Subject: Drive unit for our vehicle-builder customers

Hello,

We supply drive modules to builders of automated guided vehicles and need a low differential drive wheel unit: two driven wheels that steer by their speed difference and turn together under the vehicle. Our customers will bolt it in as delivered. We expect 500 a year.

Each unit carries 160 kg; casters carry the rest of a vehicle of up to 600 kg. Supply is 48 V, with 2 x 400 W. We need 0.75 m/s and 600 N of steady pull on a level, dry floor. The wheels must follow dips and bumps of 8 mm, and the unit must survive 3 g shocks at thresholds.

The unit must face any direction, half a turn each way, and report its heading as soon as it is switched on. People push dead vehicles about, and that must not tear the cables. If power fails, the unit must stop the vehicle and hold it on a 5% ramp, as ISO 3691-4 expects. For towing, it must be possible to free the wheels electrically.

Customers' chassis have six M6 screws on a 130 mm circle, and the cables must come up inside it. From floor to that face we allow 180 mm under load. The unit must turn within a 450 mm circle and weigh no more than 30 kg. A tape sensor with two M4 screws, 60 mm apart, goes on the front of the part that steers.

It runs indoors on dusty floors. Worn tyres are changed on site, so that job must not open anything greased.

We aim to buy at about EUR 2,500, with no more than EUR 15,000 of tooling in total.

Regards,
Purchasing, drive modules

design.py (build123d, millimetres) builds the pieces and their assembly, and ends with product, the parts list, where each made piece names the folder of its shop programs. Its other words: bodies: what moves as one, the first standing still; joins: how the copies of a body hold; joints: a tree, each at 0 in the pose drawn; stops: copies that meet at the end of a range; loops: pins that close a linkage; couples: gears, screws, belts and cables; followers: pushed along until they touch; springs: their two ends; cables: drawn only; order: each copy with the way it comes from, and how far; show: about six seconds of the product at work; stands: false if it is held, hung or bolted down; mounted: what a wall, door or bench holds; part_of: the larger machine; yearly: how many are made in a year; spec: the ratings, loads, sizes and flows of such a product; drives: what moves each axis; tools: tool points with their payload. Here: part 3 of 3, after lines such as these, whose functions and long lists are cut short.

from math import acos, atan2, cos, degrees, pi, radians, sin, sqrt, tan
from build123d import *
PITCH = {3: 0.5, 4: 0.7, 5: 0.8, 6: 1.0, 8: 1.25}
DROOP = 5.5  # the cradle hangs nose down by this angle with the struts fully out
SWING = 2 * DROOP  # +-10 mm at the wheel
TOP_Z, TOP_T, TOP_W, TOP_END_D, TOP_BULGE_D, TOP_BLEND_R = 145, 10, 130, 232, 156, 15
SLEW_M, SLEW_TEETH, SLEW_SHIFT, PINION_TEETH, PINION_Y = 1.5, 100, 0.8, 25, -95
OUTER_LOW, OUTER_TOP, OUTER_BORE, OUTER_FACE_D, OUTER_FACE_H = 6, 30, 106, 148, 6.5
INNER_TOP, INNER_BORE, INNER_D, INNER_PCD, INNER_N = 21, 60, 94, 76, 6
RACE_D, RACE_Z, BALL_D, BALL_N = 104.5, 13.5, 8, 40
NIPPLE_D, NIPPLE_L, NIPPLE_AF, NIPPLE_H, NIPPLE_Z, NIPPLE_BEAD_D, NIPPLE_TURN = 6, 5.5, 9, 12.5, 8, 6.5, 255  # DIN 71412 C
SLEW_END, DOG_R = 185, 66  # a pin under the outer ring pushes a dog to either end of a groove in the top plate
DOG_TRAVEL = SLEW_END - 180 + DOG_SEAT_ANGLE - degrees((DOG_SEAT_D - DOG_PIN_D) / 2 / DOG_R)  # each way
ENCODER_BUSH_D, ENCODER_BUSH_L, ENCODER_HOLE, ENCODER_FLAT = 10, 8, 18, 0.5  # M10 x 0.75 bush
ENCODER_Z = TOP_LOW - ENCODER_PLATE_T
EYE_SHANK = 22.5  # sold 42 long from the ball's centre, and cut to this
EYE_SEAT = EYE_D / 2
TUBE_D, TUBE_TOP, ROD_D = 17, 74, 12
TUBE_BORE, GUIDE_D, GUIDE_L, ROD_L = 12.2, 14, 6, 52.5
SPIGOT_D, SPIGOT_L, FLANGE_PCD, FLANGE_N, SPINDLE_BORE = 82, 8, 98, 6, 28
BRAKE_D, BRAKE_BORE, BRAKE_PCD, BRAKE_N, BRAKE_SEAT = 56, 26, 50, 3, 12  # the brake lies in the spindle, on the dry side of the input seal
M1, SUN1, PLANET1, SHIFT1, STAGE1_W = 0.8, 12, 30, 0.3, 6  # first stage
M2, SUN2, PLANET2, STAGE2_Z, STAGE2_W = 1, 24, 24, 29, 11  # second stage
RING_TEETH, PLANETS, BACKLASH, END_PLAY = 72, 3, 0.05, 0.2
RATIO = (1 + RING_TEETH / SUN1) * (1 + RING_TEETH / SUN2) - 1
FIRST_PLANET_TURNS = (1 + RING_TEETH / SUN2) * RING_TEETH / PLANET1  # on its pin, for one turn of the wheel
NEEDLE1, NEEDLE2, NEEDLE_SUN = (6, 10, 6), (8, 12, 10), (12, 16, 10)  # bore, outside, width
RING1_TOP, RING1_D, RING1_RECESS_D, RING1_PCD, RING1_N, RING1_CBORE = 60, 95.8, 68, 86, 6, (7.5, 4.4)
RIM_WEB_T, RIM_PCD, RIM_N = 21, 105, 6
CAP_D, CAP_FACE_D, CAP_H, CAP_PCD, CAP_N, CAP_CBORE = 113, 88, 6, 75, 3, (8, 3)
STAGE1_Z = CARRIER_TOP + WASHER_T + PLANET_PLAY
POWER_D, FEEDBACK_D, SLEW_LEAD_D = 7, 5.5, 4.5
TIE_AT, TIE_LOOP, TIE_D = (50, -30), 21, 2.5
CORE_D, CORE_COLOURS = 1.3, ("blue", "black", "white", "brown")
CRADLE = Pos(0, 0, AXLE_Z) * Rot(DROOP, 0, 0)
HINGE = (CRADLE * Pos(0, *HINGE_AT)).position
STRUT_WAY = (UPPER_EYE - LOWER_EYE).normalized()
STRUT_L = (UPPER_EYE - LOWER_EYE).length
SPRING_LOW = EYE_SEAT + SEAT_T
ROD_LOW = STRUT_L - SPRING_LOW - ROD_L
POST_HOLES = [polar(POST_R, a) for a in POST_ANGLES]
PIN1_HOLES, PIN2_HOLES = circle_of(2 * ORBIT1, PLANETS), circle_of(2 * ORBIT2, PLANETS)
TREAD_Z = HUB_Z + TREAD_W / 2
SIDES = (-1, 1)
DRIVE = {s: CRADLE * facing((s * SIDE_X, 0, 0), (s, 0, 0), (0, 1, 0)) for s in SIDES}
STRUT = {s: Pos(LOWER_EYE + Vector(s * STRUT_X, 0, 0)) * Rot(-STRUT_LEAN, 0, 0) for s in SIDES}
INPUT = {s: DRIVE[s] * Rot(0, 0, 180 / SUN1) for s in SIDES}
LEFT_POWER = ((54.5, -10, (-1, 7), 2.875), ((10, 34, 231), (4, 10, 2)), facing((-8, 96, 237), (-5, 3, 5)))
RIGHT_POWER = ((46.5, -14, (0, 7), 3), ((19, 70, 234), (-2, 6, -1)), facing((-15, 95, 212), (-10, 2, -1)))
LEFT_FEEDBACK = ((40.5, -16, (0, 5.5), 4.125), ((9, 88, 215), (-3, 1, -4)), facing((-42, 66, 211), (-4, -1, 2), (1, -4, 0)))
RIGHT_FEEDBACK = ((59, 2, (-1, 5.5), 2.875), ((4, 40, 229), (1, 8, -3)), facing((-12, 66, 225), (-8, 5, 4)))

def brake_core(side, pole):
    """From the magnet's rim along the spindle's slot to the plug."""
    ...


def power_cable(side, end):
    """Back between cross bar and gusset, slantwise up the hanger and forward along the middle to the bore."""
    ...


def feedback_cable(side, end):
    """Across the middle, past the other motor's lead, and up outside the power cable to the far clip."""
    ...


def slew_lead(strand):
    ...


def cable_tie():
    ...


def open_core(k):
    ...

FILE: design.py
# ================================================================ product
BLACK, BLACKENED, BRIGHT = "black paint", "blackened steel", "nickel"
S235, C45, CRMO, CASE = "mild steel S235", "steel C45", "alloy steel 42CrMo4", "case-hardening steel 16MnCr5"
HAND, SIDE_PLATE = {-1: "left", 1: "right"}, {-1: "Side plate-1", 1: "Right side plate-1"}
X, Y, Z = [1, 0, 0], [0, 1, 0], [0, 0, 1]


def xyz(vector):
    return [round(v, 4) for v in vector]


def back(way):
    return [-v for v in way]


def copies(name, count, first=1):
    return [f"{name}-{k}" for k in range(first, first + count)]


def of(side, name, count=1):
    """The copies of a piece that belong to one side."""
    return copies(name, count, 1 + count * SIDES.index(side))


def one(side, *names):
    return [of(side, name)[0] for name in names]


def upper(side, name):
    return f"{name}-{3 + SIDES.index(side)}"


def thread(d, start, end, male=False, pitch=None):
    return {"male": male, "d": d, "pitch": pitch or PITCH[d], "from": list(start), "to": list(end)}


def made(name, material, finish, **more):
    return {name: {"folder": name.lower().replace(" ", "_"), "material": material, "finish": finish, **more}}


def unit(bought, material, finish, grams, **more):
    return {"bought": bought, "material": material, "finish": finish, "grams": grams, **more}


def put(names, way, travel, **more):
    return {"put": [names] if isinstance(names, str) else names, "from": way, "travel": travel, **more}


def group(name, *steps):
    return {"group": name, "steps": list(steps)}


def first(*names):
    return {"put": list(names)}


MOTOR = "DC servo motor 60 mm, 48 V 400 W, 3000 rpm, 1.1 N m, 12 A, with 2500-line encoder, 6-core power lead and 2-pole socket"
BRAKE = "slim spring-applied brake 1 N m, 48 V, 2 W held open, hollow, for a 26 square, 56 x 16"
RATED_NM, PEAK_NM = 26.7, 53  # 1.1 N m x 27 at 90% efficiency, and twice that at twice the rated current
SLEW_ENCODER = "multi-turn absolute rotary encoder 22 mm, 24 V 0.5 W, CAN, shaft 6"
WHEEL_BEARING = "thin section bearing 60 x 78 x 10, radial, 11.4 kN"
ROD_END = "rod end M8, male, right-hand, bore 8, 10 kN, shank cut short and threaded up to the eye"

pieces = {
    **made("Side plate", S235, BLACK), **made("Right side plate", S235, BLACK), **made("Front bracket", S235, BLACK), **made("Rear plate", S235, BLACK),
    **made("Lower stud", C45, BLACKENED), **made("Gusset", S235, BLACK),
    **made("Hinge shaft", C45, BLACKENED), **made("Top plate", S235, BLACK), **made("Hanger", S235, BLACK), **made("Hinge lug", S235, BLACK),
    **made("Pin sleeve", S235, BLACK), **made("Upper pin", C45, "zinc steel"), **made("Encoder plate", S235, BLACK),
    **made("Outer ring", CRMO, BLACKENED), **made("Inner ring", CRMO, BLACKENED), **made("Filling plug", CRMO, BLACKENED),
    **made("Slew seal", "rubber NBR", "black rubber"), **made("Pinion", C45, BLACKENED),
    **made("Strut tube", C45, BLACKENED), **made("Strut rod", C45, BLACKENED), **made("Spring seat", C45, BLACKENED),
    **made("Buffer", "rubber NBR", "black rubber"), **made("Spring", "spring steel", BLACK),
    **made("Spindle", CRMO, BRIGHT), **made("Cheek", CRMO, "steel"), **made("Hub", CRMO, BLACKENED), **made("First ring gear", CRMO, "steel"),
    **made("Input shaft", CASE, "steel"), **made("First planet", CASE, "steel"), **made("Second planet", CASE, "steel"), **made("Second sun", CASE, "steel"),
    **made("Carrier", CRMO, "steel"), **made("First pin", "bearing steel 100Cr6", "ground steel"), **made("Gear lid", C45, BLACKENED),
    **made("Rim", C45, BRIGHT), **made("Hub cap", C45, BRIGHT),
    **made("Tyre", "rubber", "#f8e01c plastic"),  # cast polyurethane rubber of 93 Shore A
    **made("Cross bar", S235, BLACK), **made("Stop dog", C45, BLACKENED), **made("Pilot ring", C45, BLACKENED),
    "Motor case": unit(MOTOR, "aluminium", BLACK, 1330), "Motor shaft": unit(MOTOR, "steel", "steel", 70),
    "Brake body": unit(BRAKE, "steel", "zinc steel", 180), "Brake disc": unit(BRAKE, "steel with linings", "black linings", 8),
    "Brake plug": unit("2-pole latched wire plug, pitch 2.5, 3 A", "PA6", "white plastic", 0.3),
    "Slew stop pin": unit("hardened dowel pin 8 m6 x 18, steel, ISO 8734", "hardened steel", "ground steel", 7),
    "Slew encoder case": unit(SLEW_ENCODER, "aluminium", BLACK, 28, threads=[thread(ENCODER_BUSH_D, (0, 0, ENCODER_BUSH_L), (0, 0, 0), True, 0.75)]),
    "Slew encoder shaft": unit(SLEW_ENCODER, "stainless steel", "steel", 7),
    "Encoder nut": unit("panel nut M10 x 0.75", "brass", "nickel", 2, threads=[thread(ENCODER_BUSH_D, (0, 0, 0), (0, 0, 2.5), False, 0.75)]),
    "Wheel bearing inner": unit(WHEEL_BEARING, "bearing steel", "ground steel", 42.7), "Wheel bearing outer": unit(WHEEL_BEARING, "bearing steel", "ground steel", 48.6),
    "Wheel bearing balls": unit(WHEEL_BEARING, "steel balls in a brass cage", "brass", 11.9),
    **{f"{stage} {part}": unit(f"needle roller bearing HK{d:02}{w:02}, {d} x {od} x {w}, drawn cup", "bearing steel", "bright steel", grams)
       for stage, (d, od, w), grams in (("First", NEEDLE1, 0.8), ("Second", NEEDLE2, 1.5), ("Sun", NEEDLE_SUN, 2.3)) for part in ("needle cup", "needles")},
    "Second pin": unit("hardened dowel pin 8 h6 x 28, 60 HRC, ground", "bearing steel", "ground steel", 11),
    "Thrust washer": unit("hardened axial bearing washer AS 3047, 30 x 47 x 1", "spring steel", "ground steel", 8),
    "First washer": unit("hardened shim ring DIN 988 6 x 12 x 0.5", "spring steel", "steel", 0.3),
    "Second washer": unit("hardened shim ring DIN 988 8 x 14 x 0.5", "spring steel", "steel", 0.4),
    "Input seal": unit("rotary shaft seal 25 x 32 x 4, type G for grease, nbr", "rubber", "black rubber", 2.3),
    "Grease nipple": unit("grease nipple M6, DIN 71412 C, 90 degrees", "zinc steel", "zinc steel", 8.3, threads=[thread(NIPPLE_D, (0, 0, -NIPPLE_L), (0, 0, 0), True)]),
    "Spindle dowel": {"bought": "ISO2338 5x12"}, "Shaft clip": {"bought": "DIN6799 10", "finish": BLACKENED},
    "Key": unit("parallel key DIN 6885 A 5 x 5 x 16", "steel C45", "steel", 3),
    "Lip seal": unit("rotary shaft seal 65 x 80 x 8, type A, nbr", "rubber", "black rubber", 28),
    "O-ring": {"bought": "ORING 63x1.5"},
    "Hinge bush": unit("flanged composite bush 12 x 14 x 9, flange 20", "steel, bronze and PTFE", "bronze", 4),
    "Guide bush": unit("wrapped composite bush 12 x 14 x 6", "steel, bronze and PTFE", "bronze", 2),
    "Rod end": unit(ROD_END, "zinc steel", "zinc steel", 18, threads=[thread(8, (0, 0, EYE_SHANK), (0, 0, EYE_SEAT), True)]),
    "Rod end ball": unit(ROD_END, "bearing steel", "chrome", 10.3),
    "Plug pin": unit("slotted spring pin ISO 8752 4 x 20, heavy duty, 11.24 kN", "spring steel", "oiled spring steel", 1.172),
    "Stop pin": unit("hardened dowel pin 3 m6 x 16, steel, ISO 8734", "hardened steel", "ground steel", 0.9),
    "Slew ball": {"bought": "BALL 8"}, "Stud clip": {"bought": "DIN6799 6", "finish": "zinc steel"},
    **{f"{name} clip": unit(f"nylon P-clip for {d} mm cable, M4", "PA6", "black plastic", 1) for name, d in (("Power", POWER_D), ("Feedback", FEEDBACK_D), ("Slew lead", SLEW_LEAD_D))},
    **{f"{hand} power plug": unit(f"6-pole latched wire plug, pitch 6.35, 25 A, {colour}", "PA6", f"{colour} plastic", 7) for hand, colour in (("Left", "white"), ("Right", "black"))},
    "Feedback plug": unit("15-pole latched wire plug, pitch 4.2", "PA6", "white plastic", 8),
    **{name: {"bought": size, "finish": BLACKENED} for name, size in {
        "Mounting screw": "ISO4762 M6x12", "Inner ring screw": "ISO4762 M6x20", "Spindle screw": "ISO4762 M5x16", "Motor screw": "ISO4762 M5x16",
        "Cheek screw": "ISO4762 M5x12", "Rim screw": "ISO4762 M5x30", "Ring gear screw": "ISO4762 M4x12", "Cap screw": "ISO7380 M4x8", "Lid screw": "ISO7380 M4x6",
        "Clip screw": "ISO7380 M4x10", "Encoder plate screw": "ISO7380 M3x10", "Pin set screw": "ISO4026 M3x4", "Pinion set screw": "ISO4026 M3x5",
        "Shaft set screw": "ISO4026 M4x5", "Stud set screw": "ISO4026 M4x8", "Input set screw": "ISO4026 M5x5", "Brake screw": "ISO4762 M3x16"}.items()},
}

PLUG_COPIES = ["Left power plug-1", "Right power plug-1", *copies("Feedback plug", 2)]
bodies = {
    "mount": ["Outer ring-1", "Slew stop pin-1", *copies("Mounting screw", 2), *PLUG_COPIES],
    "top": ["Inner ring-1", "Filling plug-1", "Plug pin-1", *copies("Slew ball", BALL_N), *copies("Slew seal", 2), *copies("Inner ring screw", INNER_N), "Top plate-1", "Hanger-1", "Grease nipple-1",
            *[c for name in ("Gusset", "Hinge lug", "Hinge bush", "Pin sleeve", "Upper pin", "Power clip", "Feedback clip", "Encoder plate screw") for c in copies(name, 2)], "Slew lead clip-1", *copies("Clip screw", 5),
            *copies("Pin set screw", 4), "Encoder plate-1", "Slew encoder case-1", "Encoder nut-1", *copies("Rod end ball", 2, 3)],
    "pinion": ["Pinion-1", "Pinion set screw-1", "Slew encoder shaft-1"],
    "stop dog": ["Stop dog-1"],
    "cradle": ["Front bracket-1", "Rear plate-1", "Cross bar-1", "Hinge shaft-1"],
}
DOG_END = round(DOG_TRAVEL, 2)
joints = [
    # The wheels steer it and their grip holds it. The controller keeps it within half a turn each way by the multi-turn encoder, and the dog stops it just beyond.
    # In the vehicle the coil is untied, and the leads hang free from their clips to their plugs to take the twist
    {"name": "slew", "type": "hinge", "on": "mount", "moves": "top", "at": [0, 0, TOP_Z + RACE_Z], "axis": Z, "range": [-SLEW_END, SLEW_END], "holds_by": "load"},
    {"name": "stop dog", "type": "hinge", "on": "top", "moves": "stop dog", "at": [0, 0, TOP_Z], "axis": Z, "range": [-DOG_END, DOG_END]},
    {"name": "pinion", "type": "hinge", "on": "top", "moves": "pinion", "at": [0, PINION_Y, ENCODER_Z], "axis": Z},
    {"name": "swing", "type": "hinge", "on": "top", "moves": "cradle", "at": xyz(HINGE), "axis": back(X), "range": [0, SWING], "holds_by": "load"},
]
couples = [{"follows": "pinion", "drive": "slew", "ratio": SLEW_TEETH / PINION_TEETH, "between": ["Pinion-1", "Outer ring-1"]}]
# Welds are MAG fillets. Every screw and strut thread goes in with medium thread locker, and the first ring gear is bedded on the hub in flange sealant.
# Each reducer is packed with 30 g of lithium EP grease NLGI 1 before its lid goes on; the slewing ring takes 5 g of NLGI 2 through its nipple, and the dog's groove 1 g
joins = [["Hanger-1", "Top plate-1", "weld"], ["Cross bar-1", "Rear plate-1", "weld"], ["Plug pin-1", "Inner ring-1", "press"], *[[seal, "Inner ring-1", "glue"] for seal in copies("Slew seal", 2)],
         ["Slew stop pin-1", "Outer ring-1", "glue"]]  # in anaerobic retaining compound, set to its height by a gauge
stops = [{"joint": "slew", "at": way * SLEW_END, "between": ["Stop dog-1", "Top plate-1"]} for way in (-1, 1)]
followers = [{"joint": "stop dog", "between": ["Stop dog-1", "Slew stop pin-1"], "pushed": True}]
loops, springs, drives = [], [], []

for s in SIDES:
    hand, axle = HAND[s], xyz(DRIVE[s].position)
    inner, balls, outer = (of(s, f"Wheel bearing {part}", 2) for part in ("inner", "balls", "outer"))
    cheek_thrust, lid_thrust = of(s, "Thrust washer", 2)
    bodies["cradle"] += [SIDE_PLATE[s], *one(s, "Lower stud", "Stud clip", "Stud set screw", "Shaft clip", "Shaft set screw", "Rod end ball", "Spindle", "Spindle dowel", "Input seal", "Motor case", "Cheek"),
                         *inner, cheek_thrust, *of(s, "Second washer", 2 * PLANETS), *one(s, "Brake body", "Brake plug", "Pilot ring"), *of(s, "Brake screw", BRAKE_N),
                         *of(s, "Spindle screw", FLANGE_N), *of(s, "Motor screw", 4), *of(s, "Cheek screw", len(POST_HOLES)), *of(s, "Second pin", PLANETS), *of(s, "Second needles", PLANETS)]
    bodies[f"{hand} wheel"] = [*one(s, "Hub", "Lip seal", "First ring gear", "O-ring", "Gear lid", "Rim", "Tyre", "Hub cap"), *outer, *balls, lid_thrust,
                               *of(s, "Ring gear screw", RING1_N), *of(s, "Lid screw", CAP_N), *of(s, "Rim screw", RIM_N), *of(s, "Cap screw", CAP_N)]
    bodies[f"{hand} rotor"] = one(s, "Motor shaft", "Key", "Input shaft", "Input set screw", "Sun needles", "Brake disc")
    bodies[f"{hand} carrier"] = [*one(s, "Carrier", "Second sun", "Sun needle cup"), *[c for part in ("pin", "washer", "needles") for c in of(s, f"First {part}", PLANETS)]]
    bodies[f"{hand} strut tube"] = one(s, "Strut tube", "Guide bush", "Rod end", "Spring")
    bodies[f"{hand} strut rod"] = [*one(s, "Strut rod", "Stop pin", "Buffer", "Spring seat"), upper(s, "Rod end")]

    joints += [{"name": f"{hand} {part}", "type": "hinge", "on": "cradle", "moves": f"{hand} {part}", "at": xyz((DRIVE[s] * Pos(0, 0, z)).position), "axis": X}
               for part, z in (("wheel", TREAD_Z), ("rotor", -SPIGOT_L), ("carrier", STAGE2_Z + STAGE2_W / 2))]
    for stage, on, holes, z in (("Second", "cradle", PIN2_HOLES, STAGE2_Z + STAGE2_W / 2), ("First", f"{hand} carrier", PIN1_HOLES, STAGE1_Z + STAGE1_W / 2)):
        for k, (planet, cup, pin) in enumerate(zip(*(of(s, f"{stage} {part}", PLANETS) for part in ("planet", "needle cup", "pin")))):
            name = f"{hand} {stage.lower()} planet {k + 1}"
            bodies[name] = [planet, cup]
            joints.append({"name": name, "type": "hinge", "on": on, "moves": name, "at": xyz((DRIVE[s] * Pos(*holes[k], z)).position), "axis": X})
            joins += [[cup, planet, "press"], [pin, *one(s, "Spindle" if stage == "Second" else "Carrier"), "press"]]
            ratio = RING_TEETH / PLANET2 if stage == "Second" else FIRST_PLANET_TURNS
            couples.append({"follows": name, "drive": f"{hand} wheel", "ratio": ratio, "between": [planet, *one(s, "Hub" if stage == "Second" else "First ring gear")]})
    couples += [{"follows": f"{hand} carrier", "drive": f"{hand} second planet 1", "ratio": -PLANET2 / SUN2, "between": [*one(s, "Second sun"), of(s, "Second planet", PLANETS)[0]]},
                {"follows": f"{hand} rotor", "drive": f"{hand} first planet 1", "ratio": -RATIO / FIRST_PLANET_TURNS, "between": [*one(s, "Input shaft"), of(s, "First planet", PLANETS)[0]]}]
    drives.append({"joint": f"{hand} wheel", "by": one(s, "Motor case", "Motor shaft"), "rated": RATED_NM, "peak": PEAK_NM, "speed": round(3000 * 6 / RATIO), "brake": True})

    eye = lambda z, s=s: xyz((STRUT[s] * Pos(0, 0, z)).position)
    joints += [{"name": f"{hand} strut eye", "type": "hinge", "on": "cradle", "moves": f"{hand} strut tube", "at": eye(0), "axis": X},
               {"name": f"{hand} strut", "type": "slide", "on": f"{hand} strut tube", "moves": f"{hand} strut rod", "at": eye(TUBE_TOP - GUIDE_L / 2), "axis": xyz(-STRUT_WAY), "range": [0, round(ROD_LOW - EYE_SHANK, 1)]}]
    loops.append({"between": [f"{hand} strut rod", "top"], "at": eye(STRUT_L), "axis": X})
    stops += [{"joint": "swing", "at": 0, "between": one(s, "Stop pin", "Strut tube")}, {"joint": "swing", "at": SWING, "between": one(s, "Buffer", "Strut tube")}]
    springs.append({"copy": one(s, "Spring")[0], "from": [f"{hand} strut tube", eye(SPRING_LOW)], "to": [f"{hand} strut rod", eye(STRUT_L - SPRING_LOW)]})

    joins += [[SIDE_PLATE[s], other, "weld"] for other in ("Front bracket-1", "Rear plate-1", "Cross bar-1")]
    joins += [[*one(s, "Gusset"), other, "weld"] for other in ("Hanger-1", "Top plate-1")]
    joins += [[*one(s, "Spindle dowel"), SIDE_PLATE[s], "press"], [cheek_thrust, *one(s, "Cheek"), "glue"], [lid_thrust, *one(s, "Gear lid"), "glue"]]
    joins += [[*one(s, "Hinge lug"), "Hanger-1", "weld"], [*one(s, "Pin sleeve"), "Top plate-1", "weld"], [*one(s, "Tyre", "Rim"), "overmould"]]
    joins += [[*one(s, *pair), "press"] for pair in (("Hinge bush", "Hinge lug"), ("Guide bush", "Strut tube"), ("Stop pin", "Strut rod"), ("Lip seal", "Hub"), ("Input seal", "Spindle"),
                                                     ("Sun needle cup", "Second sun"), ("Carrier", "Second sun"), ("Buffer", "Strut rod"))]
    joins += [[race_ring, *one(s, "Hub"), "press"] for race_ring in outer]


CRADLE_BACK = xyz((CRADLE * Pos(0, 1, 0)).position - CRADLE.position)


def drive_steps(s):
    """One wheel drive, built on its spindle. The brake is held open while the input shaft's square is turned into its disc."""
    hand, out, inward = HAND[s], [s, 0, 0], [-s, 0, 0]
    bearings = list(zip(*(of(s, f"Wheel bearing {part}", 2) for part in ("inner", "balls", "outer"))))
    radial = lambda way: xyz((INPUT[s] * Pos(*way)).position - INPUT[s].position)
    second_washers, thrust = of(s, "Second washer", 2 * PLANETS), of(s, "Thrust washer", 2)

    def second_stage():
        steps = []
        for planet, cup, needles in zip(*(of(s, f"Second {part}", PLANETS) for part in ("planet", "needle cup", "needles"))):
            steps += [group(f"{planet} with bearing", first(planet), put([cup, needles], out, 15)), put(f"@{planet} with bearing", out, 40)]
        return steps

    def first_stage():
        """Each planet and its washer go on a pin, which is then pressed into the carrier."""
        steps = []
        for planet, cup, needles, pin, washer in zip(*(of(s, f"First {part}", PLANETS) for part in ("planet", "needle cup", "needles", "pin", "washer"))):
            steps += [group(f"{planet} on its pin", first(planet), put([cup, needles], out, 15), put(pin, out, 15), put(washer, inward, 10)), put(f"@{planet} on its pin", out, 15)]
        return steps

    return group(
        f"{hand} drive", first(*one(s, "Spindle")), put(one(s, "Input seal"), inward, 30), put(of(s, "Second pin", PLANETS), out, 30),
        group(f"{hand} hub", first(*one(s, "Hub")), put(list(bearings[0]), inward, 25), put(one(s, "Lip seal"), inward, 15)), put(f"@{hand} hub", out, 45),
        put(second_washers[:PLANETS], out, 30), *second_stage(), put(second_washers[PLANETS:], out, 20),
        put(list(bearings[1]), out, 15), put(one(s, "Cheek"), out, 20), put(of(s, "Cheek screw", len(POST_HOLES)), out, 30), put(thrust[0], out, 10),
        put(one(s, "Brake body", "Brake disc"), inward, 25), put(of(s, "Brake screw", BRAKE_N), inward, 30), put(one(s, "Pilot ring"), inward, 10),
        group(f"{hand} motor", first(*one(s, "Motor case", "Motor shaft")), put(one(s, "Key"), radial(X), 10), put(one(s, "Input shaft"), out, 30),
              put(one(s, "Input set screw"), radial(back(X)), 10)),
        put(f"@{hand} motor", inward, 75), put(of(s, "Motor screw", 4), inward, 115),
        {"put": one(s, "Brake plug"), "path": [[6 * s, 0, 0], [20 * v for v in CRADLE_BACK]]},
        group(f"{hand} sun", first(*one(s, "Second sun")), put(one(s, "Sun needle cup", "Sun needles"), inward, 15), put(one(s, "Carrier"), out, 10), *first_stage()),
        put(f"@{hand} sun", out, 40), put(one(s, "First ring gear"), out, 15), put(of(s, "Ring gear screw", RING1_N), out, 20), put(one(s, "O-ring"), out, 10),
        group(f"{hand} lid", first(*one(s, "Gear lid")), put(thrust[1], inward, 10)), put(f"@{hand} lid", out, 15), put(of(s, "Lid screw", CAP_N), out, 15))


def wheel_steps(s):
    """The shut drive goes through its side plate with its leads ahead, and is screwed on from outside."""
    hand, out = HAND[s], [s, 0, 0]
    return [put(one(s, "Spindle dowel"), out, 15), drive_steps(s), put(f"@{hand} drive", out, 130), put(of(s, "Spindle screw", FLANGE_N), out, 80),
            group(f"{hand} tyred rim", first(*one(s, "Rim")), {"put": one(s, "Tyre"), "in_place": "poured"}), put(f"@{hand} tyred rim", out, 60), put(of(s, "Rim screw", RIM_N), out, 55),
            put(one(s, "Hub cap"), out, 15), put(of(s, "Cap screw", CAP_N), out, 15)]


def strut_steps(s):
    """A press holds the spring down while the head is screwed on."""
    hand, up, out = HAND[s], xyz(STRUT_WAY), [s, 0, 0]
    return [group(f"{hand} strut", first(*one(s, "Strut tube")), put(one(s, "Guide bush"), up, 10), put(one(s, "Rod end", "Rod end ball"), back(up), 15),
                  put(one(s, "Strut rod"), up, 15), put(one(s, "Stop pin"), out, 20), put(one(s, "Buffer"), up, 10), put(one(s, "Spring"), up, 100),
                  group(f"{hand} strut head", first(upper(s, "Rod end"), upper(s, "Rod end ball")), put(one(s, "Spring seat"), back(up), 15)), put(f"@{hand} strut head", up, 15)),
            {"put": [f"@{hand} strut"], "path": [[-16 * s, 0, 0], [0, -50, 0]]}, put(one(s, "Stud clip"), back(CRADLE_BACK), 20)]


def ball_steps():
    """Each ball goes in at the filling hole and is rolled round to its place, the farthest first."""
    turns = sorted(((k + 1, (360 * k / BALL_N + 180) % 360 - 180) for k in range(BALL_N)), key=lambda ball: -abs(ball[1]))
    return [{"put": [f"Slew ball-{n}"], "path": [[RACE_D / 2 - INNER_BORE / 4, 0, 0], [0, 0, OUTER_TOP]], **({"turn": {"at": [0, 0, 0], "axis": Z, "angle": -angle}} if angle else {})} for n, angle in turns]


order = [
    group("rear member", first("Rear plate-1"), put("Cross bar-1", Z, 15)),
    first("Side plate-1"), put("Front bracket-1", X, 20), put("@rear member", X, 20), put("Right side plate-1", X, 20),
    put("Lower stud-1", X, 20), put("Lower stud-2", back(X), 20), put(copies("Stud set screw", 2), back(CRADLE_BACK), 15),
    *wheel_steps(-1), *wheel_steps(1), *strut_steps(-1), *strut_steps(1),
    group("top frame", first("Top plate-1"), put("Hanger-1", back(Z), 15), put(copies("Gusset", 2), back(Y), 15), put("Hinge lug-1", back(X), 15), put("Hinge lug-2", X, 15), put(copies("Pin sleeve", 2), Z, 15),
          put("Hinge bush-1", back(X), 15), put("Hinge bush-2", X, 15), put(copies("Power clip", 2), back(Y), 15), put(copies("Clip screw", 2), back(Y), 15),
          put([*copies("Feedback clip", 2), "Slew lead clip-1"], back(Z), 15), put(copies("Clip screw", 3, 3), back(Z), 15), put("Grease nipple-1", back(Z), 15),
          group("slewing ring", first("Inner ring-1"), group("pinned ring", first("Outer ring-1"), put("Slew stop pin-1", back(Z), 20)), put("@pinned ring", Z, 25),
                *ball_steps(), {"put": ["Filling plug-1"], "path": [[25, 0, 0], [0, 0, OUTER_TOP]]},
                put("Plug pin-1", Z, 25), put("Slew seal-1", back(Z), 15), put("Slew seal-2", Z, 15)),
          put("Stop dog-1", Z, 15), put("@slewing ring", Z, 20), put(copies("Inner ring screw", INNER_N), Z, 40),
          group("encoder", first("Slew encoder case-1", "Slew encoder shaft-1"), put("Encoder plate-1", Z, 30), put("Encoder nut-1", Z, 30)),
          put("@encoder", back(Z), 30), put(copies("Encoder plate screw", 2), back(Z), 20), put("Pinion-1", Z, 30), put("Pinion set screw-1", X, 15)),
    {"put": ["@top frame"], "path": [[0, -13, 22], [0, 0, 120]]}, put("Hinge shaft-1", X, 245), put(copies("Shaft clip", 2), back(Z), 20), put(copies("Shaft set screw", 2), CRADLE_BACK, 10),
    put("Upper pin-1", back(X), 55), put("Upper pin-2", X, 55), put(copies("Pin set screw", 4), Z, 10), put(copies("Mounting screw", 2), Z, 20),
    put(PLUG_COPIES, Z, 40),
]

product = {
    "name": "Differential drive wheel unit",
    "yearly": 500,
    "part_of": "automated guided vehicle",
    "stands": False,
    "mounted": ["Outer ring-1"],
    "pieces": pieces, "bodies": bodies, "joins": joins, "joints": joints, "stops": stops, "loops": loops, "couples": couples, "followers": followers, "springs": springs, "drives": drives,
    "tools": [{"on": "Outer ring-1", "at": [0, 0, TOP_Z + OUTER_TOP], "payload_kg": 160}],  # what the springs carry at mid travel; the vehicle's casters take the rest

    # Rails, all from the vehicle, which also holds the two-channel servo driver, its fuses and the stop circuit. The stop button has the driver brake both wheels,
    # then opens its contactor, which cuts motors and brakes, so that the brakes' springs hold the wheels, as on any loss of power. For towing, a key switch feeds the brakes alone:
    #   48 V, 12 A rated and 24 A peak a motor: driver channels 1 and 2 -> power plugs -> 4 x 1.5 mm2 (U, V, W, earth) -> left and right motor
    #   48 V, 0.4 A a brake for 0.2 s, then pulsed to a third: driver's brake outputs 1 and 2, with varistors -> power plugs -> 2 x 0.25 mm2 in the power leads -> brake plugs -> left and right brake
    #   5 V, 0.2 A a motor: driver's feedback inputs -> feedback plugs -> screened 7 x 2 x 0.14 mm2 -> encoder and Hall sensors of each motor
    #   24 V, 20 mA and CAN: vehicle controller's terminals -> open cores -> screened 4 x 0.25 mm2 -> slew encoder
    "cables": [
        {"d": POWER_D, "finish": "black rubber", "through": power_cable(-1, LEFT_POWER)},
        {"d": POWER_D, "finish": "black rubber", "through": power_cable(1, RIGHT_POWER)},
        {"d": FEEDBACK_D, "finish": "black rubber", "through": feedback_cable(-1, LEFT_FEEDBACK)},
        {"d": FEEDBACK_D, "finish": "black rubber", "through": feedback_cable(1, RIGHT_FEEDBACK)},
        {"d": SLEW_LEAD_D, "finish": "black rubber", "through": slew_lead((63, -4.5, (0, 4.5), 3))},
        *[{"d": CORE_D, "finish": f"{colour} plastic", "through": open_core(k)} for k, colour in enumerate(CORE_COLOURS)],
        {"d": TIE_D, "finish": "black plastic", "through": cable_tie()},
        *[{"d": CORE_D, "finish": f"{colour} plastic", "through": brake_core(s, pole)} for s in SIDES for pole, colour in ((-1, "black"), (1, "red"))],
    ],
    "order": order,
    "show": [{"move": {"swing": DROOP}, "seconds": 0.7},
             {"move": {"left wheel": 360, "right wheel": 360}, "seconds": 1.5},
             {"move": {"left wheel": 175, "right wheel": 545, "slew": -90}, "seconds": 1.2},
             {"move": {"left wheel": 545, "right wheel": 175, "slew": 90}, "seconds": 1.6},
             {"move": {"swing": SWING}, "seconds": 0.5},
             {"move": {"left wheel": 720, "right wheel": 720, "slew": 0, "swing": 0}, "seconds": 1.5}],
    "spec": {"grams": 27000,
             "volts": 48, "watts": 800, "mates": [["Outer ring-1", "PCD 130"]],
             "loads": [*[{"on": tyre, "newtons": 2400, "way": Z} for tyre in copies("Tyre", 2)],  # the rated load at 3 g
                       *[{"joint": f"{hand} wheel", "newton_metres": PEAK_NM} for hand in HAND.values()]]},
}
